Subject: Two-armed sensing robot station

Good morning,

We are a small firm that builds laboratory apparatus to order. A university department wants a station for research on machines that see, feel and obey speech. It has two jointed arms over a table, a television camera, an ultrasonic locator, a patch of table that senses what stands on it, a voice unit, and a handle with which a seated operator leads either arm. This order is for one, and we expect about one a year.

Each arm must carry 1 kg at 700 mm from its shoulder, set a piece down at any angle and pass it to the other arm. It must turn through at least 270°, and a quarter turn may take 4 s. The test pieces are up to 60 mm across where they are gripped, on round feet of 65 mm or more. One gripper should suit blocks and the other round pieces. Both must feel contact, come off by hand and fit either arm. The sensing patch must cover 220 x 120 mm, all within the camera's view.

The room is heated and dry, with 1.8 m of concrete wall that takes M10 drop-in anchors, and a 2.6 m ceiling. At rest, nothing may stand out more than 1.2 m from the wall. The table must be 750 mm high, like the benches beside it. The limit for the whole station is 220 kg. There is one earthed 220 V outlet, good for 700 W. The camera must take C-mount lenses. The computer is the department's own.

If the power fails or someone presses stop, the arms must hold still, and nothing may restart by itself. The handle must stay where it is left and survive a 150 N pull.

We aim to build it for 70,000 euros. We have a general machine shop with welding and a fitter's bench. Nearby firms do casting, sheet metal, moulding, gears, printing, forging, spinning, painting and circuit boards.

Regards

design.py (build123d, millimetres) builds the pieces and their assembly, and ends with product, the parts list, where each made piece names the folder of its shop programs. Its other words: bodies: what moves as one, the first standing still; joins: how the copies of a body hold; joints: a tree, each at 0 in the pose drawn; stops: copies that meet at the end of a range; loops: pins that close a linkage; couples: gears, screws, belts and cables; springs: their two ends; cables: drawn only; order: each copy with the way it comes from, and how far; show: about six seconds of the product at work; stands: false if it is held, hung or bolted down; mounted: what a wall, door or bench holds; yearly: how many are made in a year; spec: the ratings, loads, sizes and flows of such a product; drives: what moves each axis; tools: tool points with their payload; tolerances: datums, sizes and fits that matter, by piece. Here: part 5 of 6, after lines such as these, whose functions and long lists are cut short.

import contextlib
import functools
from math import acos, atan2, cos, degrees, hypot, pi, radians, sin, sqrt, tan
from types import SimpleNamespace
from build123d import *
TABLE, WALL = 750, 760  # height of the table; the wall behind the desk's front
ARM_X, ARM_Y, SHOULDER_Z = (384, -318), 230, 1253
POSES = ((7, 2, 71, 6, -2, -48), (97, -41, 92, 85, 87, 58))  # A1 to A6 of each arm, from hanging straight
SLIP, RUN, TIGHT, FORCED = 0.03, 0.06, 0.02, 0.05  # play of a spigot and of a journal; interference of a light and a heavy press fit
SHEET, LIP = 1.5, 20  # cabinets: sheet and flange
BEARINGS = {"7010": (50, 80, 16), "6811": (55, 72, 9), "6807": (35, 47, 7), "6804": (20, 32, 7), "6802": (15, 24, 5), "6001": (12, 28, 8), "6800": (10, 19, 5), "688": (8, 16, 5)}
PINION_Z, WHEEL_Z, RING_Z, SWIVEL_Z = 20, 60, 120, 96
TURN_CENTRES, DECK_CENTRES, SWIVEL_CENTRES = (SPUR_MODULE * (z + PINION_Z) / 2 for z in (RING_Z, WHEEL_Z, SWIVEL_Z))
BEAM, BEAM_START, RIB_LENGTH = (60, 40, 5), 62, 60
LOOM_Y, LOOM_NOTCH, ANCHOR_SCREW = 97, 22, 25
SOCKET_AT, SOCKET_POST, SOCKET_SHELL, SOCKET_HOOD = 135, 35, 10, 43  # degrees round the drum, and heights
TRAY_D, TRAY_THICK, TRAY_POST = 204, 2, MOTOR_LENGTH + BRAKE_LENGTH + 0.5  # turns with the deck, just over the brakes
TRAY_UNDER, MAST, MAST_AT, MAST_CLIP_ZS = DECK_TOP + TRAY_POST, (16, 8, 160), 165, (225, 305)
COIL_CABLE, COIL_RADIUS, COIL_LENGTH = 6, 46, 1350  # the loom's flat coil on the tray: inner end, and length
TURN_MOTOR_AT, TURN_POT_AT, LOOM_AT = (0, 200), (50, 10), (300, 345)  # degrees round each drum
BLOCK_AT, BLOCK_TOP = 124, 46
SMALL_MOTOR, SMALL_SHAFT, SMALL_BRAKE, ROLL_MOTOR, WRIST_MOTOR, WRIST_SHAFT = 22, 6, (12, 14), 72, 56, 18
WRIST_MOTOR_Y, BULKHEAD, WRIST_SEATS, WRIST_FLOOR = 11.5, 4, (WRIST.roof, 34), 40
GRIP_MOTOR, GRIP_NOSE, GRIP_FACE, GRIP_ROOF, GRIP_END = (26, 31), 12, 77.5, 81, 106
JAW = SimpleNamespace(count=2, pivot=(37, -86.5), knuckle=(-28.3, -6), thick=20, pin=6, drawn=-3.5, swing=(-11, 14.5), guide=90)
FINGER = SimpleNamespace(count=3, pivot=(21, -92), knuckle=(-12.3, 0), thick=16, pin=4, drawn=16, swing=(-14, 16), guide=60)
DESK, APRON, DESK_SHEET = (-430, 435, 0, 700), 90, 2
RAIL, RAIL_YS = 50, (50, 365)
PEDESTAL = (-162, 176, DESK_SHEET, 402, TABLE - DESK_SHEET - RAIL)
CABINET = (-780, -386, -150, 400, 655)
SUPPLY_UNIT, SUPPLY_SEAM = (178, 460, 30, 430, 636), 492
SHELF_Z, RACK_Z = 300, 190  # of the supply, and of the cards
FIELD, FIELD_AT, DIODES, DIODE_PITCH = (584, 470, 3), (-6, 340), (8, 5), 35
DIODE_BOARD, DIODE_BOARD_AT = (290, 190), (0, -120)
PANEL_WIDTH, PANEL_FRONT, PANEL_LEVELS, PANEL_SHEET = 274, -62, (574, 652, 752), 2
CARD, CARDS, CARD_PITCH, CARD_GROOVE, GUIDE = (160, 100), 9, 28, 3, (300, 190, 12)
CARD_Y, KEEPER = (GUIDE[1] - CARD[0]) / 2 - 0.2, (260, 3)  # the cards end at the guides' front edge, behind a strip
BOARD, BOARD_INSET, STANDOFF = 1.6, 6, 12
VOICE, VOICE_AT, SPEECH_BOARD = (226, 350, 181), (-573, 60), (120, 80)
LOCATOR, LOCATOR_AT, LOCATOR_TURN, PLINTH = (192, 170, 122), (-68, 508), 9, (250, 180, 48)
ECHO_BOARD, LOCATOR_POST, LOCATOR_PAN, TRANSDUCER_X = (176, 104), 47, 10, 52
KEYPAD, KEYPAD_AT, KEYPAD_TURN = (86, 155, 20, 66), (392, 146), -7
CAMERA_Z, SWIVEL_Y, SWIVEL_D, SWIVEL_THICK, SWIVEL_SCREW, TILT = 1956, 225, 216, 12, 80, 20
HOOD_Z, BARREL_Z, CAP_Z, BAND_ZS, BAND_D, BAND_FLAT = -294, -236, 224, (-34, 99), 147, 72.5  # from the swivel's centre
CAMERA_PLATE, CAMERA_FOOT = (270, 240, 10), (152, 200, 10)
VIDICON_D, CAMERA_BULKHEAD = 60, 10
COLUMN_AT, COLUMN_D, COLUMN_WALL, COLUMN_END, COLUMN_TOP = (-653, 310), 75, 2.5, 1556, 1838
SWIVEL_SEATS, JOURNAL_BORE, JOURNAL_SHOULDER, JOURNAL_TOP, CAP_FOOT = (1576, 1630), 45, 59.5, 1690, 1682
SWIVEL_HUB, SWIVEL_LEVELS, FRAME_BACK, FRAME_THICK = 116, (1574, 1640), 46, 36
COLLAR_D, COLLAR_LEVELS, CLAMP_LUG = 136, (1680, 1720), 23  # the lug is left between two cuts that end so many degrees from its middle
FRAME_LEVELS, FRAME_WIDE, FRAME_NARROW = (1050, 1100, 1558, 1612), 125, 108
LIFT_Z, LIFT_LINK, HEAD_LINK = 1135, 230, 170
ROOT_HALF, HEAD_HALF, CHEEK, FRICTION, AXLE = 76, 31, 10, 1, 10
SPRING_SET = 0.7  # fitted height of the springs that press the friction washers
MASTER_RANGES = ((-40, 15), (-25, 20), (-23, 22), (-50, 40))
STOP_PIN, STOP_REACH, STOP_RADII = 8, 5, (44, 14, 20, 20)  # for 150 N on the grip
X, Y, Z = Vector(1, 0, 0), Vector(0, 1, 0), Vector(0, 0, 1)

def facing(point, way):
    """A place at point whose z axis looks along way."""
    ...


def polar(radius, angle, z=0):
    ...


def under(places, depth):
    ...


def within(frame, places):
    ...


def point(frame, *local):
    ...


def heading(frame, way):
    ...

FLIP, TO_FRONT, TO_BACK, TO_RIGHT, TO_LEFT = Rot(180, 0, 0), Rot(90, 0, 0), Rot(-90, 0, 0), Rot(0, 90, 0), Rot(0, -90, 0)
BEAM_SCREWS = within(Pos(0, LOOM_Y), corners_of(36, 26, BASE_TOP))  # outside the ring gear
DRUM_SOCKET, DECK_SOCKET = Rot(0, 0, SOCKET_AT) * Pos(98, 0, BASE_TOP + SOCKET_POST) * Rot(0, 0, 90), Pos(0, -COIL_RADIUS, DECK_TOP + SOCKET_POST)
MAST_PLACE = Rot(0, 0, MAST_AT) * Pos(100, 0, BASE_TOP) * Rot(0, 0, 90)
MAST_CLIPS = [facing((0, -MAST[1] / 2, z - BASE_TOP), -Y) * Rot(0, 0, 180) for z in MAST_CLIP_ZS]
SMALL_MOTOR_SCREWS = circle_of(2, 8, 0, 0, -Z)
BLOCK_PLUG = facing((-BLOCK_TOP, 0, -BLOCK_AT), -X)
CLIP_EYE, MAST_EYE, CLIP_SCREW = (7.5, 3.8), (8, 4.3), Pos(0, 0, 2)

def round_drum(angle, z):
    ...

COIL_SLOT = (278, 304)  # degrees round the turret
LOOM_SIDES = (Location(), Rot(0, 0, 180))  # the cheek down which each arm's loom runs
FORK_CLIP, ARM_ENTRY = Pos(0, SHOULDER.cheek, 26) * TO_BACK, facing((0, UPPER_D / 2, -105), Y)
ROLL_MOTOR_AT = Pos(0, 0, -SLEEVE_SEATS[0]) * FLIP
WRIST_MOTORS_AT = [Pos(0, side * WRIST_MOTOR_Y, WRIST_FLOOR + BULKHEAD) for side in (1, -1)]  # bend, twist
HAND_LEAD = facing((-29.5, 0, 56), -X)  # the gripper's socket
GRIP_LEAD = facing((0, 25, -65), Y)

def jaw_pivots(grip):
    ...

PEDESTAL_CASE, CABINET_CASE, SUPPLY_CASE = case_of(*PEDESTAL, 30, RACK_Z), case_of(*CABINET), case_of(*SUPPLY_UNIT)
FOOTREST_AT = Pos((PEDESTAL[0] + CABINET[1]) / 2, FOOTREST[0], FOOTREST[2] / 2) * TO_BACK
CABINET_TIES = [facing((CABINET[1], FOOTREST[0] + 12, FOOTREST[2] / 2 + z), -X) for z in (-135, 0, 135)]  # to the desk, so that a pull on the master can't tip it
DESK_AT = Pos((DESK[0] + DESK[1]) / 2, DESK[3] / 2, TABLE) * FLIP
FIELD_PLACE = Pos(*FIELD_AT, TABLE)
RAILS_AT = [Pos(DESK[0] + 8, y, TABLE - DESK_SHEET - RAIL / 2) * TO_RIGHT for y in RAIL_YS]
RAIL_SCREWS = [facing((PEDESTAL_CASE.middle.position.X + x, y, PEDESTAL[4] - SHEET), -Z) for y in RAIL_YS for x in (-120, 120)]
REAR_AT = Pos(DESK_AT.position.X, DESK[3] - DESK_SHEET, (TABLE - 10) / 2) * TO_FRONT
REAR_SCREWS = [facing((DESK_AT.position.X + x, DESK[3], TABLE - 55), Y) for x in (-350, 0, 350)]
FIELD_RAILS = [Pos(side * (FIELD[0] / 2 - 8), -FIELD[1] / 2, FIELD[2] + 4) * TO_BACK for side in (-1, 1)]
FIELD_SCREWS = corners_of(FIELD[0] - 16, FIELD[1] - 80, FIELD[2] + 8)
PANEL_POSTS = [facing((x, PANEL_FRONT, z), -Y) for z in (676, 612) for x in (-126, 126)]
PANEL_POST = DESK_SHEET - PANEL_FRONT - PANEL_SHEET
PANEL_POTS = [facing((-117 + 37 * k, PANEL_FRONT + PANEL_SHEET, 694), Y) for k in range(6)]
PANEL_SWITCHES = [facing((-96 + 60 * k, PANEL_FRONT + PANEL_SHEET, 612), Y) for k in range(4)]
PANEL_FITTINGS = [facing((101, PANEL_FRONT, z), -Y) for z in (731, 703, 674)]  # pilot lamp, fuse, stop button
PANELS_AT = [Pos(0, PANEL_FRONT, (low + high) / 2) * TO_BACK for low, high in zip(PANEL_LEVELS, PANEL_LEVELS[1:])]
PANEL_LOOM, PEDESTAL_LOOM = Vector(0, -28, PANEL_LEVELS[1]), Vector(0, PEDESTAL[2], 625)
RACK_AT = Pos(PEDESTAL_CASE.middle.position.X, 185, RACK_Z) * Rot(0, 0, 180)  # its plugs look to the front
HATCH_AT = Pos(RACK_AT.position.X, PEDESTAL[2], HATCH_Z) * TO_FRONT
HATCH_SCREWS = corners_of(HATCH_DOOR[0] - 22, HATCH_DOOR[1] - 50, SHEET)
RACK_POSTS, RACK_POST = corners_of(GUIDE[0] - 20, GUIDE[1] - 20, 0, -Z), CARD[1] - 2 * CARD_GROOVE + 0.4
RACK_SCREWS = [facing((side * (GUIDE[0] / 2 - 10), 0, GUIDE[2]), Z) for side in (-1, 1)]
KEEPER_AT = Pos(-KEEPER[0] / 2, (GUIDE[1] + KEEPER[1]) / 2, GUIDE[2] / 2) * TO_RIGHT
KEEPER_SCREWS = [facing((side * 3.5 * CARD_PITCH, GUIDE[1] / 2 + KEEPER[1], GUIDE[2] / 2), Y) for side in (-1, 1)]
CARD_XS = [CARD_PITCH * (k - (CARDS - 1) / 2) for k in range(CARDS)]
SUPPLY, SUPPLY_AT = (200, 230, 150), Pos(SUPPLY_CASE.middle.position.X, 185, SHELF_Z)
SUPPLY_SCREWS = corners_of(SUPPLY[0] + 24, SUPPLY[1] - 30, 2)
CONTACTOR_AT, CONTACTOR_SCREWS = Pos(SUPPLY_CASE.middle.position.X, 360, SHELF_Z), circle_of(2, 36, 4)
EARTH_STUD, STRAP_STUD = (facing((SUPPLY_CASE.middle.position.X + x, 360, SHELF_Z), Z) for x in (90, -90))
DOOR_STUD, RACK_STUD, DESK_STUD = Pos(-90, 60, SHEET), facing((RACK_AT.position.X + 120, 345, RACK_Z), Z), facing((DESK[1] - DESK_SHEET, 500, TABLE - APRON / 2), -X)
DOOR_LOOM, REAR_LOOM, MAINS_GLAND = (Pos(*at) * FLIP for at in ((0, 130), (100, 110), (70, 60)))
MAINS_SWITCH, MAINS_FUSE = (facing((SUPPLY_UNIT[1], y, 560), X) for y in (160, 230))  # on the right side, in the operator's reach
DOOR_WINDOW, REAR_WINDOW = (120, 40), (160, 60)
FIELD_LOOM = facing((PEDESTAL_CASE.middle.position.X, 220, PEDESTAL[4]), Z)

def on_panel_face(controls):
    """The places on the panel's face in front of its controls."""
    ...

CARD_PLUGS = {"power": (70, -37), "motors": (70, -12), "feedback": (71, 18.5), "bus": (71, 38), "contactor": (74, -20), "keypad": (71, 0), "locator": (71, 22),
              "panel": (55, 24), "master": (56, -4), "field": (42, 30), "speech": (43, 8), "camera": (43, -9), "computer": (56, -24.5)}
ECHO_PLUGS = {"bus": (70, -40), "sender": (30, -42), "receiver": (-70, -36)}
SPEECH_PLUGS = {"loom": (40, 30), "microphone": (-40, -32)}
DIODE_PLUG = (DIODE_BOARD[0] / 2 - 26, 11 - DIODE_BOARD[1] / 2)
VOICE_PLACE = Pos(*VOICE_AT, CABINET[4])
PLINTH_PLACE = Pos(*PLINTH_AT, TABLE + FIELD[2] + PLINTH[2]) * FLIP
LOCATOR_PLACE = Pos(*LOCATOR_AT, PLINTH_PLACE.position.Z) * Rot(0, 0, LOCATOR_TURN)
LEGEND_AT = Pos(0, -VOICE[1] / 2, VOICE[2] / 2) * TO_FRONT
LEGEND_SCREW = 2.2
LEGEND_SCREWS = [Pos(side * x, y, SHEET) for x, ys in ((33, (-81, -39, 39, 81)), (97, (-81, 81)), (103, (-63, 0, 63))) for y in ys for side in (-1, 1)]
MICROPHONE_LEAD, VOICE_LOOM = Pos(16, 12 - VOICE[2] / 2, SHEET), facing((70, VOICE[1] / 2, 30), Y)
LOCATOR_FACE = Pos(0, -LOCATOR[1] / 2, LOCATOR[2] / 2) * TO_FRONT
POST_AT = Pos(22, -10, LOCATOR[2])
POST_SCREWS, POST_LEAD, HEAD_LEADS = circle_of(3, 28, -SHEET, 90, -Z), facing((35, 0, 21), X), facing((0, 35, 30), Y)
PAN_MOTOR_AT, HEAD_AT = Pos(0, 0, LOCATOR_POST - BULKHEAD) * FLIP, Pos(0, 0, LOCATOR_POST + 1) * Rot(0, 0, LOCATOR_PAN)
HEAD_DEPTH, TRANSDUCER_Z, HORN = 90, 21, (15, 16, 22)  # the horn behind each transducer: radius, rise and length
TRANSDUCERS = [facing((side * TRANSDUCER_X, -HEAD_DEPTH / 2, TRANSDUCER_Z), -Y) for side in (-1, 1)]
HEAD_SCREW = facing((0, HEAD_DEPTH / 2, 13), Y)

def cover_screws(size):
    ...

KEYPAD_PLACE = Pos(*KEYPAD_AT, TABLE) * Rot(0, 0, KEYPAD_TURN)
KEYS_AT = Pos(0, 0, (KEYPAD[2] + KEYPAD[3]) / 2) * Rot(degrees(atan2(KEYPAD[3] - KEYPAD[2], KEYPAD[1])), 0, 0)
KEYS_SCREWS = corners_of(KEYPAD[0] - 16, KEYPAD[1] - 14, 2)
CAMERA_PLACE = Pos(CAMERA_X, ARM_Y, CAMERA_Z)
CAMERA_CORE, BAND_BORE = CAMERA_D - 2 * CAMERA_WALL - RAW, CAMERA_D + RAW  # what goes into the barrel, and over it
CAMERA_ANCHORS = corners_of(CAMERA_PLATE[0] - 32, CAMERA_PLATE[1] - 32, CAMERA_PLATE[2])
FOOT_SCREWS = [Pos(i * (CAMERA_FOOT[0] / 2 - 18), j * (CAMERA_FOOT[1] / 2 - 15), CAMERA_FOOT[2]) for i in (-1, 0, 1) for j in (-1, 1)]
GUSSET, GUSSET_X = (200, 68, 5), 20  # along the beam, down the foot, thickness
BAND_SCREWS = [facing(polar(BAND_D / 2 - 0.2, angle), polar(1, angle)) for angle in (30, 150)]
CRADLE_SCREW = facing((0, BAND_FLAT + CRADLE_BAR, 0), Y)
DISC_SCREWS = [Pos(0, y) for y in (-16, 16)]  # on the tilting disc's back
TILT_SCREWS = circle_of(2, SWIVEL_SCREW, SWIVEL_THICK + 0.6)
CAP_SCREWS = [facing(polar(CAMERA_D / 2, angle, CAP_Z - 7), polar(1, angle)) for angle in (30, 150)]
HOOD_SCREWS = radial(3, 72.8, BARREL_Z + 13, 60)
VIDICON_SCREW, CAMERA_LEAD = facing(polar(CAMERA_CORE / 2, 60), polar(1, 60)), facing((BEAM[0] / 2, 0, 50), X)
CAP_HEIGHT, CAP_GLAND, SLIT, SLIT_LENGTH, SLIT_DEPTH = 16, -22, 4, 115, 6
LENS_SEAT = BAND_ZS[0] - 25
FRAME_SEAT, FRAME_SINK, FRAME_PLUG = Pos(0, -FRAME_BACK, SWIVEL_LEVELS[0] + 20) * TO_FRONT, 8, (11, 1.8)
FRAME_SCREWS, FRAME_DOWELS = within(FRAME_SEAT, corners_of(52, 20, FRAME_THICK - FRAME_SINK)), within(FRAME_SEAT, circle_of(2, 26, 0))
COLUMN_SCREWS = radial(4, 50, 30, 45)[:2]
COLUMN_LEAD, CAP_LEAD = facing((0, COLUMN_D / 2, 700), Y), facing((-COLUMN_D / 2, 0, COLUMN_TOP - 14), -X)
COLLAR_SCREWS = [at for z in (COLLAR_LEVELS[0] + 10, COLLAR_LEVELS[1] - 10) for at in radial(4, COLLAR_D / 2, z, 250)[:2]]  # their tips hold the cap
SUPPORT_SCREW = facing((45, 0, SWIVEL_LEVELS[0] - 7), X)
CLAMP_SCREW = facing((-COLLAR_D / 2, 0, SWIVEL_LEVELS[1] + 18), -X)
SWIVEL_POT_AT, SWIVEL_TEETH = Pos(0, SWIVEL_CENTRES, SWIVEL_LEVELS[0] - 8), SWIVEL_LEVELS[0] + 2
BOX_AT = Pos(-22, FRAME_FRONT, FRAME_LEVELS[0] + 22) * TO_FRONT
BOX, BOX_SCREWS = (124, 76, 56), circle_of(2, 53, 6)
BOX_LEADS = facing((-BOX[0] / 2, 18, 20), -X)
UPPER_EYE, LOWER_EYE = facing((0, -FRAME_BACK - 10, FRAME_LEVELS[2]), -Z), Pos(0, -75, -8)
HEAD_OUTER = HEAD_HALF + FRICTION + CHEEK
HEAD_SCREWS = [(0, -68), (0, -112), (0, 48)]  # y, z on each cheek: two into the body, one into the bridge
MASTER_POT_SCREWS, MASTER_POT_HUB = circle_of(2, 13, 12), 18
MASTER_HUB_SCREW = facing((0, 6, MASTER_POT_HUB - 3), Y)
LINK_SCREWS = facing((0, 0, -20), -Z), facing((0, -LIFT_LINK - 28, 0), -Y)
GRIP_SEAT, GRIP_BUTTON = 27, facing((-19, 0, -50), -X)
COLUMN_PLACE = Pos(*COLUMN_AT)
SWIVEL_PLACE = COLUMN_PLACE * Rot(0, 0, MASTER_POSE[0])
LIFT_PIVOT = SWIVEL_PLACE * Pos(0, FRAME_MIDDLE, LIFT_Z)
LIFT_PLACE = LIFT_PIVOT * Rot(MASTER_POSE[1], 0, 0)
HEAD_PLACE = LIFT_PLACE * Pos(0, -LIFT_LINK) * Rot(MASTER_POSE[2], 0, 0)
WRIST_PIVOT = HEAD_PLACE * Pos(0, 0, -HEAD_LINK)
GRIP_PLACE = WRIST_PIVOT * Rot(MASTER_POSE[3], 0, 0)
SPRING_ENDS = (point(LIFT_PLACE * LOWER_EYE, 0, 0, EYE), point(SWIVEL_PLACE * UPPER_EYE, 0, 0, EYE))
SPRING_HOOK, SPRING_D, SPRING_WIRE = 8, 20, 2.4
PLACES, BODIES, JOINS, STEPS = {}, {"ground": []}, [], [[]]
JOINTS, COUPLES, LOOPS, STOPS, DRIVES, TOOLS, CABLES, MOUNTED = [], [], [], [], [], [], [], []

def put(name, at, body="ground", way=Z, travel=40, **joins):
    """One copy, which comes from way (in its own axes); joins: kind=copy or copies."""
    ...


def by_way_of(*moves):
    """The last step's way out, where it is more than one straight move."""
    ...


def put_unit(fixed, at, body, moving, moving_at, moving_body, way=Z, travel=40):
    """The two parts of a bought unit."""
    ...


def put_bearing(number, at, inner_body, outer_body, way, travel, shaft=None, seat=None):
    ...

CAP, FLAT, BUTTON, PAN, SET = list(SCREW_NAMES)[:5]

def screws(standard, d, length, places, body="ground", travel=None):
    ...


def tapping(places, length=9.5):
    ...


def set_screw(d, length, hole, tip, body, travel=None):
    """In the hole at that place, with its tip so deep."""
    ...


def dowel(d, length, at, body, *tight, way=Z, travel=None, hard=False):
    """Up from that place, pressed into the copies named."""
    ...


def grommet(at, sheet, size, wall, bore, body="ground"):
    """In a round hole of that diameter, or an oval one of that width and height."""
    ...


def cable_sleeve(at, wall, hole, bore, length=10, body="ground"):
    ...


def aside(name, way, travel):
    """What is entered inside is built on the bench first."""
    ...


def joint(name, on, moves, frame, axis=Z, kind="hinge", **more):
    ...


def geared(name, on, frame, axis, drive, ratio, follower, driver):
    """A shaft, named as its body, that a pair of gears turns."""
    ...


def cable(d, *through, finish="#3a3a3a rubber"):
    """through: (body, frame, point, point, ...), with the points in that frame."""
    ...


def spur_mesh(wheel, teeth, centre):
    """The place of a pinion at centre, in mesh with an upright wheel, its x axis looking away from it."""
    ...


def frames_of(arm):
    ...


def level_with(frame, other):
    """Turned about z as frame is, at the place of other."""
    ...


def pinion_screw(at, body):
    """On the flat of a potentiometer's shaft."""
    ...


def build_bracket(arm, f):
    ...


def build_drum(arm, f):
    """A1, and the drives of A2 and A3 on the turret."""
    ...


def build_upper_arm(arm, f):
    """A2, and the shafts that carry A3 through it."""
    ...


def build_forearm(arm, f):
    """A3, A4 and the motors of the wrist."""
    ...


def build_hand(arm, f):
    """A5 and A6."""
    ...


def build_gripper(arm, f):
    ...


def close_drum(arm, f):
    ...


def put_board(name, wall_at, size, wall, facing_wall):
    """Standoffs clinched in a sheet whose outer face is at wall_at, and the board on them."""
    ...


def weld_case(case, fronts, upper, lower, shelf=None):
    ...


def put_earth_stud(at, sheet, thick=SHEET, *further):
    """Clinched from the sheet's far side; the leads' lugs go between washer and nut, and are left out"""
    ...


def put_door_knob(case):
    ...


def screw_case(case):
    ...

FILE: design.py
def build_desk():
    _, side, front, rack_shelf = weld_case(PEDESTAL_CASE, [("Pedestal front", PEDESTAL_CASE.front)], "Pedestal wrap", "Pedestal wrap", "Rack shelf")
    for at in within(HATCH_AT, under(HATCH_SCREWS, 2 * SHEET)):
        put("Clinch nut M4", at * FLIP, travel=5, press=front)
    rest = put("Footrest", FOOTREST_AT, way=-X, weld=side)
    for at in under(CABINET_TIES, SHEET):
        put("Clinch nut M5", at * FLIP, travel=5, press=rest)
    grommet(facing(PEDESTAL_LOOM, -Y), front, 24, SHEET, 18)
    grommet(FIELD_LOOM, side, 40, SHEET, 34)
    with aside("desk top", Z, TABLE):
        top = put("Desk top", DESK_AT)
        for at in within(FIELD_PLACE, under(FIELD_SCREWS, FIELD[2] + 8 + DESK_SHEET)):
            put("Clinch nut M4", at * FLIP, travel=5, press=top)
        put_earth_stud(DESK_STUD, top, DESK_SHEET)
        for at in RAILS_AT:
            put("Desk rail", at, way=X, travel=100, weld=top)
        # The rear panel is the desk's back leg and stays on. The cards are reached from the front; the supply unit stands free, and slides out to the right on the slack of its cables
        rear_panel = put("Rear panel", REAR_AT, way=-Y, travel=APRON)
        tapping(REAR_SCREWS)
        grommet(REAR_AT * REAR_LOOM, rear_panel, REAR_WINDOW, SHEET, REAR_WINDOW[1] - 4)
    for row, y in zip((RAIL_SCREWS[:2], RAIL_SCREWS[2:]), RAIL_YS):
        tapping(row)
        by_way_of(Z * -120, Y * (520 - y), X * 600)
    with aside("rack", Y, 320):
        put("Card guide", RACK_AT)
        for at in within(RACK_AT, RACK_POSTS):
            put("Rack post", Pos(at.position + Z * GUIDE[2]))
        screws(FLAT, 4, 20, within(RACK_AT, RACK_POSTS))
        lid = RACK_AT * Pos(0, 0, 2 * GUIDE[2] + RACK_POST) * Rot(0, 180, 0)
        put("Card guide", lid, way=-Z)
        screws(FLAT, 4, 20, within(lid, RACK_POSTS))
    tapping(within(RACK_AT, RACK_SCREWS), 19)
    by_way_of(Z * 22, X * 11, Y * 245)
    put_earth_stud(RACK_STUD, rack_shelf, SHEET, Y * 90)
    for k, at in enumerate(CARDS_AT):
        put("Servo card" if k else "Interface card", at, way=X, travel=290)
    put("Card keeper", RACK_AT * KEEPER_AT, way=Y, travel=130)
    screws(PAN, 4, 12, within(RACK_AT, KEEPER_SCREWS), travel=130)
    with aside("field", Z, 25):
        field = put("Sensing field", FIELD_PLACE)
        put_board("Photodiode board", FIELD_PLACE * Pos(*DIODE_BOARD_AT, FIELD[2]), DIODE_BOARD, field, True)
    for at in FIELD_RAILS:
        put("Field rail", FIELD_PLACE * at, way=-Y, travel=10)
    screws(FLAT, 4, 16, within(FIELD_PLACE, FIELD_SCREWS))
    for at in PANEL_POSTS:
        put("Panel post", at * Pos(0, 0, -PANEL_SHEET - PANEL_POST))
    screws(PAN, 4, 10, [at * Pos(0, 0, -PANEL_SHEET - PANEL_POST - SHEET) * FLIP for at in PANEL_POSTS], travel=PEDESTAL[3] + 15)
    with aside("panels", -Y, 70):
        trays = [put(name, at, way=-Z, travel=70) for name, at in zip(("Switch panel", "Control panel"), PANELS_AT)]
        grommet(facing(PANEL_LOOM + Z * PANEL_SHEET, Z), trays[1], 20, 2 * PANEL_SHEET, 14)
        for controls, unit, knob in ((PANEL_SWITCHES, "Rotary switch", "Pointer knob"), (PANEL_POTS, "Panel pot", "Round knob")):
            for k, (place, face) in enumerate(zip(controls, on_panel_face(controls))):
                body = f"{knob.lower()} {k + 1}"
                _, shaft = put_unit(unit, place, "ground", f"{unit} shaft", place, body, Z, 25)
                put("Panel nut", face)
                put(knob, face * Pos(0, 0, 2.5), body, press=shaft)
                joint(body, "ground", body, place)
        for name, place in zip(("Pilot lamp", "Fuse holder", "Stop button"), PANEL_FITTINGS):
            put(name, place)
            put("Panel nut", place * Pos(0, 0, -PANEL_SHEET) * FLIP)
    screws(BUTTON, 4, 10, PANEL_POSTS)
    back = put("Pedestal back", PEDESTAL_CASE.door, way=-Z)
    grommet(PEDESTAL_CASE.door * DOOR_LOOM, back, DOOR_WINDOW, SHEET, DOOR_WINDOW[1] - 4)
    screw_case(PEDESTAL_CASE)
    put("Pedestal door", HATCH_AT)
    screws(BUTTON, 4, 10, within(HATCH_AT, HATCH_SCREWS))


def build_supply_unit():
    (x0, x1, y0, _, high), seam = SUPPLY_UNIT, SUPPLY_SEAM
    fronts = [(name, Pos((x0 + x1) / 2, y0, z) * TO_BACK) for name, z in (("Supply lower front", (SHEET + seam - 1) / 2), ("Supply upper front", (seam + high - SHEET) / 2))]
    *_, shelf_copy = weld_case(SUPPLY_CASE, fronts, "Supply wrap", "Supply floor", "Supply shelf")
    inside = Pos(0, 0, -SHEET) * FLIP
    _, shaft = put_unit("Mains switch", MAINS_SWITCH * inside, "ground", "Mains switch shaft", MAINS_SWITCH * inside, "mains knob")
    by_way_of(X * -25, Y * 320)
    put("Panel nut", MAINS_SWITCH)
    put("Pointer knob", MAINS_SWITCH * Pos(0, 0, 3), "mains knob", press=shaft)
    joint("mains knob", "ground", "mains knob", MAINS_SWITCH)
    put("Mains fuse", MAINS_FUSE)
    put("Panel nut", MAINS_FUSE * inside)
    by_way_of(X * -35, Y * 250)
    for at in (EARTH_STUD, STRAP_STUD):
        put_earth_stud(at, shelf_copy)
    put("Power supply", SUPPLY_AT)
    by_way_of(Z * 20, Y * 380)
    tapping(within(SUPPLY_AT, SUPPLY_SCREWS))
    put("Contactor", CONTACTOR_AT, way=Y, travel=100)
    tapping(within(CONTACTOR_AT, CONTACTOR_SCREWS))
    with aside("supply door", Y, 40):
        lid = put("Supply door", SUPPLY_CASE.door)
        grommet(SUPPLY_CASE.door * DOOR_LOOM, lid, DOOR_WINDOW, SHEET, DOOR_WINDOW[1] - 4)
        put("Mains gland", SUPPLY_CASE.door * MAINS_GLAND)
        put("Gland nut", SUPPLY_CASE.door * MAINS_GLAND * Pos(0, 0, -SHEET) * FLIP)
        put_earth_stud(SUPPLY_CASE.door * DOOR_STUD, lid)
        put_door_knob(SUPPLY_CASE)
    tapping(SUPPLY_CASE.screws)


def friction_pivot(number, name, frame, outer, half, inner_body, outer_body, member, cheeks, screw):
    """Axle, friction washer, stop pin and potentiometer of a joint of the master, between a left and a right cheek; gives the washer, the pin and the member."""
    right, left = frame * TO_RIGHT, frame * TO_LEFT * Rot(0, 0, 90)
    washer = put("Friction washer", right * Pos(0, 0, half), outer_body, Y, 55, glue=cheeks[1])
    put(name, right, inner_body, Z, 2 * outer + MASTER_POT_HUB + 6)
    set_screw(5, 8, *screw, inner_body, 70 if number > 1 else None)
    for part, height in (("Washer M10", 0), ("Disc spring" if number < 3 else "Wave spring", 2), ("Friction nut", 2 + SPRING_SET)):
        put(part, right * Pos(0, 0, outer + height), inner_body)
    length = 2 * ((outer - half + STOP_REACH) // 2)
    pin = dowel(STOP_PIN, length, frame * Pos(STOP_REACH - half, 0, STOP_RADII[number]) * TO_LEFT, outer_body, cheeks[0], travel=outer - half + 8)
    put_unit("Master pot", left * Pos(0, 0, outer), outer_body, "Master pot rotor", left * Pos(0, 0, outer), inner_body)
    set_screw(3, 3, left * Pos(0, 0, outer) * MASTER_HUB_SCREW, 3 + SLIP / 2, inner_body)
    screws(FLAT, 3, 20, within(left * Pos(0, 0, outer), MASTER_POT_SCREWS), outer_body)
    return washer, pin, member


def build_master():
    case, frame, link, head, grip = CABINET_CASE, "master frame", "master link", "master head", "master grip"
    floor = put("Cabinet floor", case.lower)
    put("Column socket", COLUMN_PLACE * Pos(0, 0, SHEET), weld=floor)
    front = put("Cabinet front", case.front, way=-Z, weld=floor)
    top = put("Cabinet top", case.upper, way=X, weld=front)
    with aside("column", Z, CABINET[4] + 10):
        column = put("Column", COLUMN_PLACE * Pos(0, 0, SHEET))
        put("Swivel journal", COLUMN_PLACE, weld=column)
    cable_sleeve(COLUMN_PLACE * COLUMN_LEAD, column, 14, 9, 5)
    for at in within(COLUMN_PLACE * Pos(0, 0, SHEET), COLUMN_SCREWS):
        set_screw(8, 12, at, 50 - COLUMN_D / 2, "ground")
    put("Support collar", COLUMN_PLACE, travel=140)
    set_screw(6, 8, COLUMN_PLACE * SUPPORT_SCREW, 45 - COLUMN_D / 2, "ground")
    with aside("swivel hub", Z, 130):
        hub = put("Swivel hub", SWIVEL_PLACE, frame)
        low, high = (COLUMN_PLACE * Pos(0, 0, z) for z in SWIVEL_SEATS)
        put_bearing("6811", low, "ground", frame, -Z, 15, seat=hub)
        put("Swivel spacer", low * Pos(0, 0, BEARINGS["6811"][2]), travel=65)
        put_bearing("6811", high, "ground", frame, Z, 15, seat=hub)
    pinion_at = spur_mesh(SWIVEL_PLACE, SWIVEL_Z, point(COLUMN_PLACE, 0, SWIVEL_CENTRES, SWIVEL_TEETH))
    pot_at = COLUMN_PLACE * SWIVEL_POT_AT
    put_unit("Potentiometer", pot_at * FLIP, "ground", "Potentiometer shaft", level_with(pinion_at, pot_at) * FLIP, "swivel pot")
    pinion = put("Pot pinion", pinion_at, "swivel pot", travel=80)
    pinion_screw(pinion_at, "swivel pot")
    with aside("column clamp", Z, 70):
        clamp = put("Column clamp", COLUMN_PLACE)
        stop = dowel(STOP_PIN, 16, COLUMN_PLACE * Pos(0, STOP_RADII[0], SWIVEL_LEVELS[1] - STOP_REACH), "ground", clamp, way=-Z)
    put("Clamp lever", COLUMN_PLACE * CLAMP_SCREW)
    cap = put("Column cap", COLUMN_PLACE, travel=85)
    screws(CAP, 6, 25, within(COLUMN_PLACE, under(COLLAR_SCREWS, (COLLAR_D - COLUMN_D + 0.1) / 2 - 25)), travel=35)
    cable_sleeve(COLUMN_PLACE * CAP_LEAD, cap, 14, 9, 5)
    round_at, diamond_at = within(SWIVEL_PLACE, under(FRAME_DOWELS, 12))
    pin = dowel(6, 24, round_at, frame, hub, travel=16, hard=True)
    put("Diamond pin", diamond_at, frame, travel=16, press=hub)
    yoke = put("Master frame", SWIVEL_PLACE, frame, -Y, press=pin)
    screws(CAP, 6, 40, within(SWIVEL_PLACE, FRAME_SCREWS), frame, 52)
    for at in within(SWIVEL_PLACE, under(FRAME_SCREWS, -FRAME_SINK)):
        put("Screw cover", at, frame, travel=5, press=yoke)
    put("Spring eye", SWIVEL_PLACE * UPPER_EYE, frame, travel=15)
    lift = put("Lift link", LIFT_PLACE, link, -Y, 60)
    held = [friction_pivot(1, "Lift axle", LIFT_PIVOT, FRAME_NARROW, ROOT_HALF, link, frame, lift, (yoke, yoke), (LIFT_PLACE * LINK_SCREWS[0], 20 - AXLE / 2))]
    box = put("Junction box", SWIVEL_PLACE * BOX_AT, frame)
    cable_sleeve(SWIVEL_PLACE * BOX_AT * BOX_LEADS, box, 12, 6, body=frame)
    cable_sleeve(SWIVEL_PLACE * BOX_AT * Pos(0, 0, -FRAME_THICK) * FLIP, yoke, 12, 6, body=frame)
    screws(CAP, 5, 16, within(SWIVEL_PLACE * BOX_AT, BOX_SCREWS), frame, travel=BOX[2] + 15)
    put("Spring eye", LIFT_PLACE * LOWER_EYE, link, travel=45)
    way = (SPRING_ENDS[1] - SPRING_ENDS[0]).normalized()
    put("Balance spring", facing(SPRING_ENDS[0] + way * SPRING_HOOK, way), frame, X)
    with aside(head, heading(LIFT_PLACE, -Y), 70):
        put("Head body", HEAD_PLACE, head)
        cheeks = [put("Head cheek", HEAD_PLACE * Pos(CHEEK - HEAD_OUTER, 0), head, -X)]
        put("Head bridge", HEAD_PLACE, head, X)
        cheeks.append(put("Head cheek", HEAD_PLACE * Pos(HEAD_OUTER, 0), head, X))
        screws(BUTTON, 5, 20, [HEAD_PLACE * facing((side * HEAD_OUTER, y, z), X * side) for side in (-1, 1) for y, z in HEAD_SCREWS], head)
        put("Head weight", HEAD_PLACE * Pos(0, 0, HEAD_SCREWS[2][1] + 10), head)
    held.append(friction_pivot(2, "Head axle", HEAD_PLACE, HEAD_OUTER, HEAD_HALF, link, head, lift, cheeks, (LIFT_PLACE * LINK_SCREWS[1], 28 - AXLE / 2)))
    barrel = put("Grip barrel", GRIP_PLACE * TO_RIGHT, grip, X, 75)
    held.append(friction_pivot(3, "Head axle", WRIST_PIVOT, HEAD_OUTER, HEAD_HALF, grip, head, barrel, cheeks, (GRIP_PLACE * facing((0, 31, 0), Y), 31 - AXLE / 2)))
    put("Master grip", GRIP_PLACE, grip, -Z)
    put("Grip button", GRIP_PLACE * GRIP_BUTTON, grip)
    joint("master swivel", "ground", frame, COLUMN_PLACE, range=list(MASTER_RANGES[0]))
    geared("swivel pot", "ground", pinion_at, Z, "master swivel", -SWIVEL_Z / PINION_Z, pinion, hub)
    STOPS.extend({"joint": "master swivel", "at": end, "between": [hub, stop]} for end in MASTER_RANGES[0])
    for name, on, moves, at, ends, (washer, pin, member) in zip(("master lift", "master elbow", "master wrist"), (frame, link, head), (link, head, grip), (LIFT_PIVOT, HEAD_PLACE, WRIST_PIVOT), MASTER_RANGES[1:], held):
        joint(name, on, moves, at, X, range=list(ends), holds_by=[washer, member])
        STOPS.extend({"joint": name, "at": end, "between": [member, pin]} for end in ends)
    return top


def build_camera():
    at, body = CAMERA_PLACE, "camera"
    wall_at, swivel_at = at * Pos(0, WALL - ARM_Y) * TO_FRONT, at * Pos(0, SWIVEL_Y) * TO_BACK
    foot_at = wall_at * Pos(0, 0, CAMERA_PLATE[2])
    MOUNTED.append(put("Camera plate", wall_at))
    MOUNTED.extend(screws(BUTTON, 10, ANCHOR_SCREW, within(wall_at, CAMERA_ANCHORS)))
    with aside("camera bracket", -Y, 30):
        foot = put("Camera foot", foot_at)
        beam = put("Camera beam", swivel_at * Pos(0, 0, SWIVEL_THICK), way=-Z, weld=foot)
        for side in (-1, 1):
            put("Camera gusset", foot_at * Location(Plane((side * GUSSET_X - GUSSET[2] / 2, -BEAM[1] / 2, CAMERA_FOOT[2]), Z, X)), way=Y, weld=[foot, beam])
        swivel = put("Swivel disc", swivel_at, way=-Z, weld=beam)
        dowel(10, 18, swivel_at * Pos(0, 0, -11), "ground", swivel, way=-Z)
        grommet(swivel_at * Pos(0, 0, SWIVEL_THICK) * CAMERA_LEAD, beam, 20, BEAM[2], 16)
    for side, row in ((-1, FOOT_SCREWS[::2]), (1, FOOT_SCREWS[1::2])):
        screws(BUTTON, 8, 20, within(foot_at, row))
        by_way_of(Y * -25, Z * side * 60)
    with aside(body, -Y, 30):
        put("Camera barrel", at * Pos(0, 0, BARREL_Z), body)
        with aside("vidicon", Z, 380):
            put("Vidicon", at, body)
            for z, way in zip(BAND_ZS, (-Z, Z)):
                put("Camera bulkhead", at * Pos(0, 0, z), body, way, 60)
                set_screw(4, 8, at * Pos(0, 0, z) * VIDICON_SCREW, (CAMERA_CORE - VIDICON_D) / 2, body)
            put("Lens", at * Pos(0, 0, LENS_SEAT), body, -Z)
        for z in BAND_ZS:
            put("Camera band", at * Pos(0, 0, z), body, travel=CAP_Z - z + 15)
        for z in BAND_ZS:
            screws(FLAT, 4, 16, within(at * Pos(0, 0, z), BAND_SCREWS), body)
        put("Camera cradle", at, body, Y)
        screws(CAP, 5, 35, [at * Pos(0, 0, z) * CRADLE_SCREW for z in BAND_ZS], body)
        put("Tilting disc", swivel_at, body)
        screws(FLAT, 6, 25, within(swivel_at, DISC_SCREWS), body)
        put("Camera hood", at, body, -Z, 50)
        put("Hood band", at, body, -Z, 95)
        screws(FLAT, 3, 10, within(at, HOOD_SCREWS), body)
        put("Camera cap", at, body)
        screws(BUTTON, 4, 8, within(at, CAP_SCREWS), body)
        put("Camera gland", at * Pos(CAP_GLAND, 0, CAP_Z + CAP_HEIGHT), body)
    washers = [put("Wave washer M8", place, body) for place in within(swivel_at, under(TILT_SCREWS, 0.55))]
    for place in within(swivel_at, TILT_SCREWS):
        put("Washer M8", place, body)
    clamps = screws(CAP, 8, 25, within(swivel_at, under(TILT_SCREWS, -1.6)), body)
    joint("camera tilt", "ground", body, at, Y, range=[-TILT, TILT], holds_by=[washers[0], swivel])
    STOPS.extend({"joint": "camera tilt", "at": end, "between": [clamps[0], swivel]} for end in (-TILT, TILT))


def build_voice_unit(cabinet):
    at = VOICE_PLACE
    with aside("voice unit", Z, 30):
        tray = put("Voice chassis", at)
        put_board("Speech board", at * FLIP, SPEECH_BOARD, tray, False)
        legend = put("Legend panel", at * LEGEND_AT)
        screws("TAPPING", LEGEND_SCREW, 6.5, within(at * LEGEND_AT, LEGEND_SCREWS))
        grommet(at * LEGEND_AT * MICROPHONE_LEAD, legend, 6, 2 * SHEET, 3.5)
        grommet(at * VOICE_LOOM, tray, 10, SHEET, 6)
        lid = put("Voice cover", at * Pos(0, 0, VOICE[2]) * FLIP, way=-Z, travel=VOICE[2] + 5)
        tapping(within(at, cover_screws(VOICE)))
    JOINS.append([tray, cabinet, "rests"])
    put("Microphone", MICROPHONE_AT, rests=lid)


def build_locator():
    at, post = LOCATOR_PLACE, LOCATOR_PLACE * POST_AT
    plinth = put("Locator plinth", PLINTH_PLACE, way=-Z, travel=10, rests="Sensing field-1")
    with aside("locator", Z, 20):
        tray = put("Locator chassis", at)
        put_board("Echo board", at * LOCATOR_FACE, ECHO_BOARD, tray, True)
        with aside("locator cover", Z, LOCATOR[2] + 5):
            put("Locator cover", at * Pos(0, 0, LOCATOR[2]) * FLIP)
            column = put("Locator post", post)
            cable_sleeve(post * POST_LEAD, column, 14, 9)
            cable_sleeve(post * HEAD_LEADS, column, 8, 5)
            screws(PAN, 4, 10, within(post, POST_SCREWS))
            motor = put_unit("Pan motor", post * PAN_MOTOR_AT, "ground", "Pan motor shaft", post * PAN_MOTOR_AT * Rot(0, 0, -LOCATOR_PAN - 90), "locator head", Z, 110)
            screws(FLAT, 2, 8, under(within(post * PAN_MOTOR_AT, SMALL_MOTOR_SCREWS), -BULKHEAD))
            head = put("Locator head", post * HEAD_AT, "locator head")
            set_screw(4, 8, post * HEAD_AT * HEAD_SCREW, HEAD_DEPTH / 2 - 2.5, "locator head")
            for place in within(post * HEAD_AT, TRANSDUCERS):
                put("Transducer", place, "locator head", glue=head)  # bedded in silicone
        tapping(within(at, cover_screws(LOCATOR)))
    JOINS.append([tray, plinth, "rests"])
    joint("locator pan", "ground", "locator head", post, range=[-60 - LOCATOR_PAN, 60 - LOCATOR_PAN])
    DRIVES.append({"joint": "locator pan", "by": motor, "rated": 3, "peak": 3.8, "speed": 60, "brake": False})


def build_keypad():
    with aside("keypad", Z, 20):
        case = put("Keypad case", KEYPAD_PLACE)
        put("Keypad", KEYPAD_PLACE * KEYS_AT)
        tapping(within(KEYPAD_PLACE * KEYS_AT, KEYS_SCREWS))
    JOINS.append([case, "Desk top-1", "rests"])


CARDS_AT = [RACK_AT * Location(Plane((x - BOARD / 2, CARD_Y, GUIDE[2] - CARD_GROOVE + CARD[1] / 2), Y, X)) for x in CARD_XS]
MICROPHONE_AT = VOICE_PLACE * Pos(-12, -10, VOICE[2]) * Rot(0, 0, -40)
ARMS = [frames_of(arm) for arm in range(2)]

for arm, frames in enumerate(ARMS):
    build_bracket(arm, frames)
    with aside(f"arm {arm + 1}", -Y, 130):
        for build in (build_drum, build_upper_arm, build_forearm, build_hand, build_gripper):
            build(arm, frames)
    screws(FLAT, 5, 16, within(frames.base, BEAM_SCREWS))
    close_drum(arm, frames)
build_camera()
with aside("desk", -Y, 720):
    build_desk()
    with aside("supply unit", X, 40):
        build_supply_unit()
build_locator()
build_keypad()
with aside("master", -X, 200):
    cabinet_top = build_master()
screws(BUTTON, 5, 6, under(CABINET_TIES, -SHEET))
by_way_of(X * -12, Y * 230)
with aside("cabinet door", Y, 40):
    put("Cabinet door", CABINET_CASE.door)
    put_door_knob(CABINET_CASE)
screw_case(CABINET_CASE)
build_voice_unit(cabinet_top)

# ======== Cables. But for the single wires of panel, master and transducers, each is drawn as its sheath, which holds all the cores of what it feeds


def wire_arm(arm, f):
    n, world = arm + 1, Location()
    turret, upper, forearm, gripper = f"turret {n}", f"upper arm {n}", f"forearm {n}", f"gripper {n}"
    hood, splice = point(DRUM_SOCKET, 0, 0, SOCKET_HOOD), tuple(point(RACK_AT, CARD_XS[2 + 4 * arm], 155, 80))
    half = (Vector(0, LOOM_Y, hood.Z) - hood) / 2
    arch = [tuple(hood + half * (1 + cos(radians(angle))) + Z * half.length * sin(radians(angle))) for angle in range(0, 181, 30)]
    cable(12, ("ground", world, splice, *through_back(splice, 26 * (1 - 2 * arm), 479, 8), (102 + 40 * (1 - 2 * arm), 640, 480), (102 + 40 * (1 - 2 * arm), 700, 480), *WALL_RUNS[arm]),
          ("ground", f.base, (0, 474, 70), (0, 471, 103), (0, 470, 113), (0, 465, 124), (0, 453, 134), (0, 435, 138), (0, 380, 132), (0, 190, 124),
           (0, 132, 122), (0, 114, 126), (0, 102, 137), (0, LOOM_Y, 148), (0, LOOM_Y - 1, 160), (0, LOOM_Y, 200), *arch))
    for k in range(1 + 4 * arm, 5 + 4 * arm):
        for name, d in (("motors", 5), ("feedback", 4)):
            end, mouth = card_plug(k, name)
            cable(d, ("ground", world, end, mouth, ((mouth[0] + splice[0]) / 2, splice[1] + 14, (mouth[2] + splice[2]) / 2), splice))

    # In the drum: from the lugs under the socket, round the rim
    motor, pot, hole, outer = TURN_MOTOR_AT[arm], TURN_POT_AT[arm], LOOM_AT[arm], (112, 124)[arm]
    rim = lambda angle, z, r=outer: tuple(polar(r, angle, z))

    def round_to(end, z):
        way, count = (1 if end > SOCKET_AT else -1), abs(end - SOCKET_AT) // 20
        start = [tuple(point(DRUM_SOCKET, 0, 0, -SOCKET_SHELL)), rim(SOCKET_AT + 3 * way, 174, 101), rim(SOCKET_AT + 11 * way, 169, 109)]
        return start + [rim(SOCKET_AT + (end - SOCKET_AT) * k / count, 170 + (z - 170) * k / count) for k in range(1, count + 1)]

    if arm:
        ends = [[*round_to(motor - 20, 215), rim(motor - 6, z - 22), rim(motor, z - 3, 114), rim(motor, z, TURN_CENTRES + 16)] for z in (285, 308)]
    else:
        beside = lambda y, z: tuple(point(round_drum(motor, z), 0, y, 0))
        ends = [[*round_to(330, 200), beside(-24, 190), beside(-21, 165), beside(-20.5, 148), beside(-18.5, 128), beside(-18.5, z + 14), beside(-16, z)] for z in (75, 45)]
    for d, end in zip((3.5, 2.5), ends):  # motor with tachometer; brake
        cable(d, ("ground", f.base, *end))
    cable(3, ("ground", f.base, *round_to(pot + 26, 192), *(rim(pot + 16, z, TURN_CENTRES) for z in (182, 160, 145)), rim(pot + 12, 128, TURN_CENTRES), rim(pot + 3, 124, TURN_CENTRES), rim(pot, 131, TURN_CENTRES)))

    # To the deck: up the mast, then inward on the tray in a coil of 2.9 to 3.7 turns, and down through its slot into the plug's hood, which clamps it
    eyes = [point(MAST_PLACE * at, MAST_EYE[0], 0, MAST_EYE[1]) for at in MAST_CLIPS]
    reach, foot, level = hypot(eyes[0].X, eyes[0].Y), degrees(atan2(eyes[0].Y, eyes[0].X)), TRAY_UNDER + TRAY_THICK + COIL_CABLE / 2
    lead_in = [rim(foot - 4, level - 7, reach), rim(foot - 13, level, reach - 1), rim(foot - 35, level, reach - 5), rim(foot - 60, level, reach - 11)]
    sweep = foot - 60 + 4 * 360 - COIL_SLOT[1] - POSES[arm][0]
    count, spread = round(sweep / 30), 2 * (COIL_LENGTH / radians(sweep) - COIL_RADIUS)
    coil = [rim(COIL_SLOT[1] + sweep * k / count, level, COIL_RADIUS + spread * k / count) for k in range(count - 1, -1, -1)]
    cable(COIL_CABLE, ("ground", f.base, *round_to(SOCKET_AT + 20, 170)[:2], rim(foot - 12, 172, reach + 1), rim(foot - 3, 184, reach), *(tuple(eye + Z * way) for eye in eyes for way in (-14, -4, 4)), *lead_in),
          (turret, f.turret, *coil, rim(288, level - 3, COIL_RADIUS), rim(276, level - 13, COIL_RADIUS), rim(270, level - 32, COIL_RADIUS), tuple(point(DECK_SOCKET, 0, 0, SOCKET_HOOD))))
    for d, x, radius, z in ((3.5, DECK_CENTRES, 17.5, 285), (2.5, DECK_CENTRES, 16, 322), (3.5, 0, 15.5, 285), (2.5, 0, 16, 322), (3, -DECK_CENTRES, 11, 222)):
        rise = [(0.9 * x, -28, 240), (x, -radius - 10, z - 12)] if z > 240 else [(0.9 * x, -22, z)]
        cable(d, (turret, f.turret, tuple(point(DECK_SOCKET, 0, 0, -SOCKET_SHELL)), (0.1 * x, -42, 223), (0.45 * x, -32, 223), *rise, (x, -radius, z)))

    # Down the arm, clear of all gears: the loop at the neck wraps round it, a bow passes the shoulder's cap, and the loop at the elbow gives the slack for elbow and roll
    side, cheek, eye = LOOM_SIDES[arm], 1 - 2 * arm, point(FORK_CLIP, CLIP_EYE[0], 0, CLIP_EYE[1])
    cable(5, ("ground", f.base, *round_to(hole - 16, 200), *(rim(hole, z, 94) for z in (186, 160, 140)), *(rim(*spot) for spot in NECK_LOOPS[arm])),
          (turret, f.turret * side, (eye.X, eye.Y - 2, eye.Z + 18), tuple(eye + Z * 4), tuple(eye - Z * 4), (6, 58, 0)),
          (upper, f.upper * side, (3, 60, -40), (0, 48, -84), (0, 38, -99), (0, 29, -103.5), (0, 22, -106.5), (0, 15, -114), (0, 14, -145)),
          (upper, f.elbow_fork, (-5, 13 * cheek, 110), (-8, 11 * cheek, 92), (-12, 7 * cheek, 77), (-19, cheek, 67.5), (-27, 0, 66), (-40, 0, 64), (-72, 0, 48)), (forearm, f.forearm, *ELBOW_LOOPS[arm]))
    for lug in (-1, 0, 1):  # the elbow's potentiometer
        cable(1.2, (upper, f.elbow_fork * Rot(0, 5 * lug, 0), (-12, 44, 9)), (upper, f.elbow_fork * Pos(1.3 * lug, 0), (-17, 42, 26), (-20, 31, 48), (-30, 15, 62), (-40, 0, 64)))
    inside = (forearm, f.forearm, tuple(point(BLOCK_PLUG, 0, 0, -8)), (-24, 0, -BLOCK_AT), (-15, 0, -BLOCK_AT - 5), (-14, 0, -142))
    cable(2.5, inside, (forearm, f.forearm, (-12, 0, -157), (-4, 0, -160), tuple(point(ROLL_MOTOR_AT, 0, 0, ROLL_MOTOR + SMALL_BRAKE[1]))))
    for at in WRIST_MOTORS_AT:
        cable(2.5, inside, (forearm, f.housing * at, (-2, 0, WRIST_MOTOR + SMALL_BRAKE[1] + 14), (0, 0, WRIST_MOTOR + SMALL_BRAKE[1])))
    round_hand = (f"hand {n}", f.hand, *(tuple(polar(45, 180 + (POSES[arm][5] - 90) * t, z)) for t, z in ((0, 4), (0.35, -26), (0.7, -42))))
    slack = [(forearm, f.housing, (-44, 0, 68), (-34, 2, 108), (-33, 14, 124), (-34, 26, 108), (-42, 34, 66), (-58, 38, 42))] if arm else [(forearm, f.housing, (-58, 0, 52), (-66, 0, 24)), round_hand]  # 225 mm, for the whole of bend and twist
    cable(4, inside, (forearm, f.housing, (-13, 0, 110), (-14, 0, 85), (-15, 0, 64), tuple(point(HAND_LEAD, 0, 0, -6))))
    cable(4, (forearm, f.housing * HAND_LEAD, (0, 0, 8)), *slack, (gripper, f.gripper, (0, 39, -54), (0, 34, -65), tuple(GRIP_LEAD.position), (0, GRIP_MOTOR[0] / 2, GRIP_LEAD.position.Z)))
    grip, kind = (JAW, FINGER)[arm], ("jaw", "finger")[arm]
    for k, pivot in enumerate(jaw_pivots(grip)):
        turn = (360 * k / grip.count - 90 + 180) % 360 - 180
        way = [tuple(polar(28, 90 + (turn - 40 * (turn > 0) + 40 * (turn < 0)) * t, -68)) for t in (0.1, 0.55, 1)]
        side = -1 if turn > 0 else 1
        track = [(x, side * y, z) for x, y, z in SENSOR_TRACKS[arm]]
        cable(1.5, (gripper, f.gripper, tuple(GRIP_LEAD.position), tuple(point(GRIP_LEAD, 0, 0, 3)), *way), (f"{kind} {k + 1}", f.gripper * pivot * Rot(0, -grip.drawn, 0), *track))


def card_plug(k, name):
    """The way from a card's plug to the front of the rack."""
    x, y = CARD_PLUGS[name]
    way = [(x + 3, y, 5), (98, y, 6)] if x > 60 else [(x, y, 7), (x + 4, y, 17), (x + 18, y, 20), (98, y, 20)]
    return [tuple(point(CARDS_AT[k], *spot)) for spot in way]


def through_back(start, shift, z, lane=0):
    """From before the rack over its top, down in a loop that lets the card come right out with its plugs on, and out through the pedestal's back."""
    x, top = RACK_AT.position.X + shift, RACK_Z + 2 * GUIDE[2] + RACK_POST + 10 + lane
    course = ((40 - lane, top - 4), (68, top + 22), (130, top + 8), (240, top + 6), (284, top + 2), (302, top - 20), (306, top - 62), (335, top - 94), (364, top - 62), (356, z - 90), (360, z - 28))
    return *((start[0] + (x - start[0]) * k / len(course), y, level) for k, (y, level) in enumerate(course)), (x, 390, z), (x, 440, z)


def to_card(k, name, shift, z):
    """From a card out through the pedestal's back."""
    *way, (x, y, level) = card_plug(k, name)
    return *way, (x, y, level), (x, y - 24, level + 14), *through_back((x, y, level), shift, z, (z - 470) / 2)


def from_above(name):
    """Down to a plug of the interface card, with a loop on the rack's top."""
    *way, (x, y, level) = card_plug(0, name)
    top = RACK_Z + 2 * GUIDE[2] + RACK_POST
    return (x - 40, 250, top + 110), (x - 34, 232, top + 44), (x - 24, 170, top + 30), (x - 10, 76, top + 38), (x, 44, top + 12), (x, y - 22, level + 12), (x, y, level), *way[::-1]


def behind_desk(name, shift, z):
    """From the left cabinet, up under the desk's top, and down to the interface card."""
    return (-436, 428 - shift / 4, 636), (-385, 440 - shift / 4, 660), (-300, 445 - shift / 4, 700), (-170, 455, 700), (-100, 470, 640), (-60, 485, z + 20), *to_card(0, name, shift, z)[::-1]


def wire_sensors():
    world, post, window = Location(), LOCATOR_PLACE * POST_AT, 102
    echo = lambda name, way=1, pin=0: ("ground", LOCATOR_PLACE * LOCATOR_FACE * Pos(pin, 0), *[(*ECHO_PLUGS[name], -STANDOFF - BOARD - z) for z in (6, 26)][::way])
    speech = lambda name: [(*SPEECH_PLUGS[name], STANDOFF + BOARD + z) for z in (6, 24)]
    cable(10, ("camera", CAMERA_PLACE, (0, 0, BAND_ZS[1] + 45), (-10, 0, 180), (CAP_GLAND, 0, 215), (CAP_GLAND, 0, 262), (-17, 0, 315), (11, 0, 350), (62, 10, 350), (113, 30, 289), (174, 60, 166)),
          ("ground", CAMERA_PLACE, (223, 100, 54), (232, 150, 3), (206, 205, -18), (150, 262, -12), (70, 285, 0), (30, 286, 0), (12, 293, 0), (1, 314, 0), (0, 380, 0), (0, WALL - ARM_Y, 0)))
    cable(6, ("ground", world, *to_card(0, "camera", 0, 490), (window, 640, 495), (window, 700, 495), (window, WALL, 495)))  # supply and coaxial video line of the camera; the run inside the wall is left out
    cable(6, ("ground", world, *to_card(0, "computer", -8, 490), (window - 8, 640, 495), (window - 8, 700, 495), (window - 8, WALL, 495)))
    up_the_post = lambda y: ("ground", post, (15.5, y, -20), (15, y, 8), (18, y, 18), (25, y, 21))
    cable(4.5, echo("bus"), ("ground", LOCATOR_PLACE, (50, -40, 70)), up_the_post(-1.5))
    cable(9, ("ground", post, (25, 0, 21), (45, 0, 21)),
          ("ground", world, (47, 515, 948), (93, 530, 949), (132, 560, 921), (167, 610, 868), (186, 670, 806), (185, 716, 749), (160, 735, 600), (window + 18, 722, 490), (window + 18, 690, 474), (window + 18, 620, 470), *to_card(0, "locator", 8, 470)[::-1]))
    cable(2.5, ("ground", post, (0, 0, LOCATOR_POST - BULKHEAD - ROLL_MOTOR), (2, 0, -40), (12, 0, -40)), up_the_post(1.5))  # the head's motor shares that sheath as far as the rack
    for name in ("motors", "feedback"):
        cable(2.5, ("ground", world, *to_card(4, name, 8, 470)))
    for side, pole in ((side, pole) for side in (-1, 1) for pole in (-1, 1)):
        x, apart = side * TRANSDUCER_X, Pos(0, 0, 1.2 * pole)
        cable(1.2, ("locator head", post * HEAD_AT, (x, 16 - HEAD_DEPTH / 2, TRANSDUCER_Z + 3 * pole)), ("locator head", apart * post * HEAD_AT, (x, 0, TRANSDUCER_Z), (x, HEAD_DEPTH / 2 + 2, TRANSDUCER_Z), (0.8 * x, HEAD_DEPTH / 2 + 16, 10)),
              ("ground", apart * post, (side * 14, 60, 34), (side, 44, 30), (side, 24, 30)), ("ground", post * Pos(0, 1.2 * pole), (side * 1.5, 16, 16), (side * 1.5, 15.5, -12), (side * 4, 14, -42)),
              ("ground", apart * LOCATOR_PLACE, (10 + side * 24, -22, 50)), echo("sender" if side > 0 else "receiver", -1, 1.25 * pole))
    x, y, plug = RACK_AT.position.X, 220, tuple(point(FIELD_PLACE * Pos(*DIODE_BOARD_AT), *DIODE_PLUG, FIELD[2] - STANDOFF - BOARD - 9))
    cable(6, ("ground", world, plug, (*plug[:2], 718), ((plug[0] + x) / 2, (plug[1] + y) / 2, 716), (x + 6, y - 5, 710), (x, y, 690), (x + 10, y + 20, 600), *from_above("field")))
    cable(5, ("ground", KEYPAD_PLACE, (0, 20, 36), (0, 50, 18), (0, KEYPAD[1] / 2, 14), (0, KEYPAD[1] / 2 + 40, 4)),
          ("ground", world, (400, 400, TABLE + 2.6), (395, 660, TABLE + 2.6), (393, 698, TABLE + 3), (391, 710, TABLE - 6), (380, 716, 700), (260, 722, 520), (window + 60, 712, 482), (window + 58, 680, 480), (window + 50, 600, 482), *to_card(0, "keypad", 44, 484)[::-1]))
    lead = LEGEND_AT * MICROPHONE_LEAD
    cable(3.5, ("ground", MICROPHONE_AT, (105, 0, 9.2), (125, 0, 7)),
          ("ground", world, (-455, -60, 838), (-440, -125, 800), (-425, -158, 700), (-405, -162, 591), (-379, -164, 501), (-356, -168, 400), (-352, -200, 120), (-420, -260, 2), (-600, -260, 2), (-672, -200, 120), (-645, -168, 400), (-596, -164, 533), (-570, -162, 626), (-562, -157, 661)),
          ("ground", VOICE_PLACE * lead, (0, -2, 22), (0, 0, 4), (0, 0, -20)), ("ground", VOICE_PLACE, (-20, -70, 36), *speech("microphone")[::-1]), finish="#c8c8c8 rubber")
    cable(6, ("ground", VOICE_PLACE, *speech("loom"), (62, 100, 36), tuple(VOICE_LOOM.position), (72, VOICE[1] / 2 + 50, 16), (95, 290, 8), (118, 338, 8)), ("ground", world, *behind_desk("speech", -46, 474)))


def wire_master():
    world, frame, link, head = Location(), "master frame", "master link", "master head"
    box = SWIVEL_PLACE * BOX_AT
    into_box = lambda k: (frame, box, (-88 + 2 * k, 56, 30), (-82 + 1.5 * k, 28, 22), tuple(point(BOX_LEADS, 0, 0, 8) + Z * 1.3 * k), tuple(point(BOX_LEADS, 0, 0, -10) + Z * 1.3 * k), (-36, 16, 19), (0, 0, 14))
    along_link = lambda k: (link, LIFT_PLACE, (-HEAD_HALF - 18, 40 - LIFT_LINK, -22 + 3 * k), (-62, -110, -30 + 3 * k))
    for lug in (-1, 0, 1):
        apart = Pos(1.3 * lug, 0)
        cable(1.2, (frame, LIFT_PIVOT, (3 * lug - FRAME_NARROW - 6, -17, 0)), (frame, LIFT_PIVOT * apart, (-FRAME_NARROW - 5, -30, -2), (-90, -44, -8)), into_box(-1))
        cable(1.2, (head, HEAD_PLACE, (3 * lug - HEAD_OUTER - 6, 17, 0)), (head, HEAD_PLACE * apart, (-HEAD_OUTER - 7, 28, -3)), along_link(0), into_box(0))
        cable(1.2, (head, WRIST_PIVOT, (3 * lug - HEAD_OUTER - 6, 17, 0)), (head, WRIST_PIVOT * apart, (-HEAD_OUTER - 6, 30, 20), (-HEAD_OUTER - 5, 34, 110)), along_link(1), into_box(1))
    for lug in (-1, 1):
        cable(1.2, ("master grip", GRIP_PLACE * GRIP_BUTTON, (2 * lug, 0, -12), (0.7 * lug, 0, -20), (0.7 * lug, 0, -42)), ("master grip", GRIP_PLACE, (28, 14, -50), (10, 36, -40)),
              (head, WRIST_PIVOT, (-10, 52, 20), (-HEAD_OUTER - 4, 42, 110)), along_link(2), into_box(0))
    # Up behind the frame's left post, in a free bow to the cap, and down inside the column
    top, out = CAP_LEAD.position.Z, COLUMN_LEAD.position.Z
    cable(6, (frame, box, (0, 0, 14), (0, 0, -FRAME_THICK - 4), (-18, 6, -FRAME_THICK - 17)), (frame, SWIVEL_PLACE, (-76, -36, 1110), (-92, -42, 1200), (-100, -42, 1500), (-96, -38, 1612)),
          ("ground", COLUMN_PLACE, (-76, -40, 1700), (-72, -14, top - 48), (-56, 0, top - 10), (-36, 0, top), (-20, 0, top - 1), (-5, 0, top - 15), (0, 0, top - 60), (0, 0, 1500), (0, 0, out + 60), (0, 12, out + 12), (0, 30, out + 1), (0, 42, out), (8, 58, out - 12)),
          ("ground", world, (-615, 380, 664), (-520, 384, 662), (-470, 404, 661), *behind_desk("master", -38, 484)))
    cable(3, ("ground", COLUMN_PLACE * SWIVEL_POT_AT, (0, 0, -19), (0, -4, -40), (4, -22, -110)), ("ground", COLUMN_PLACE, (4, 42, 1100), (4, 44, out + 40), (8, 58, out - 12)))
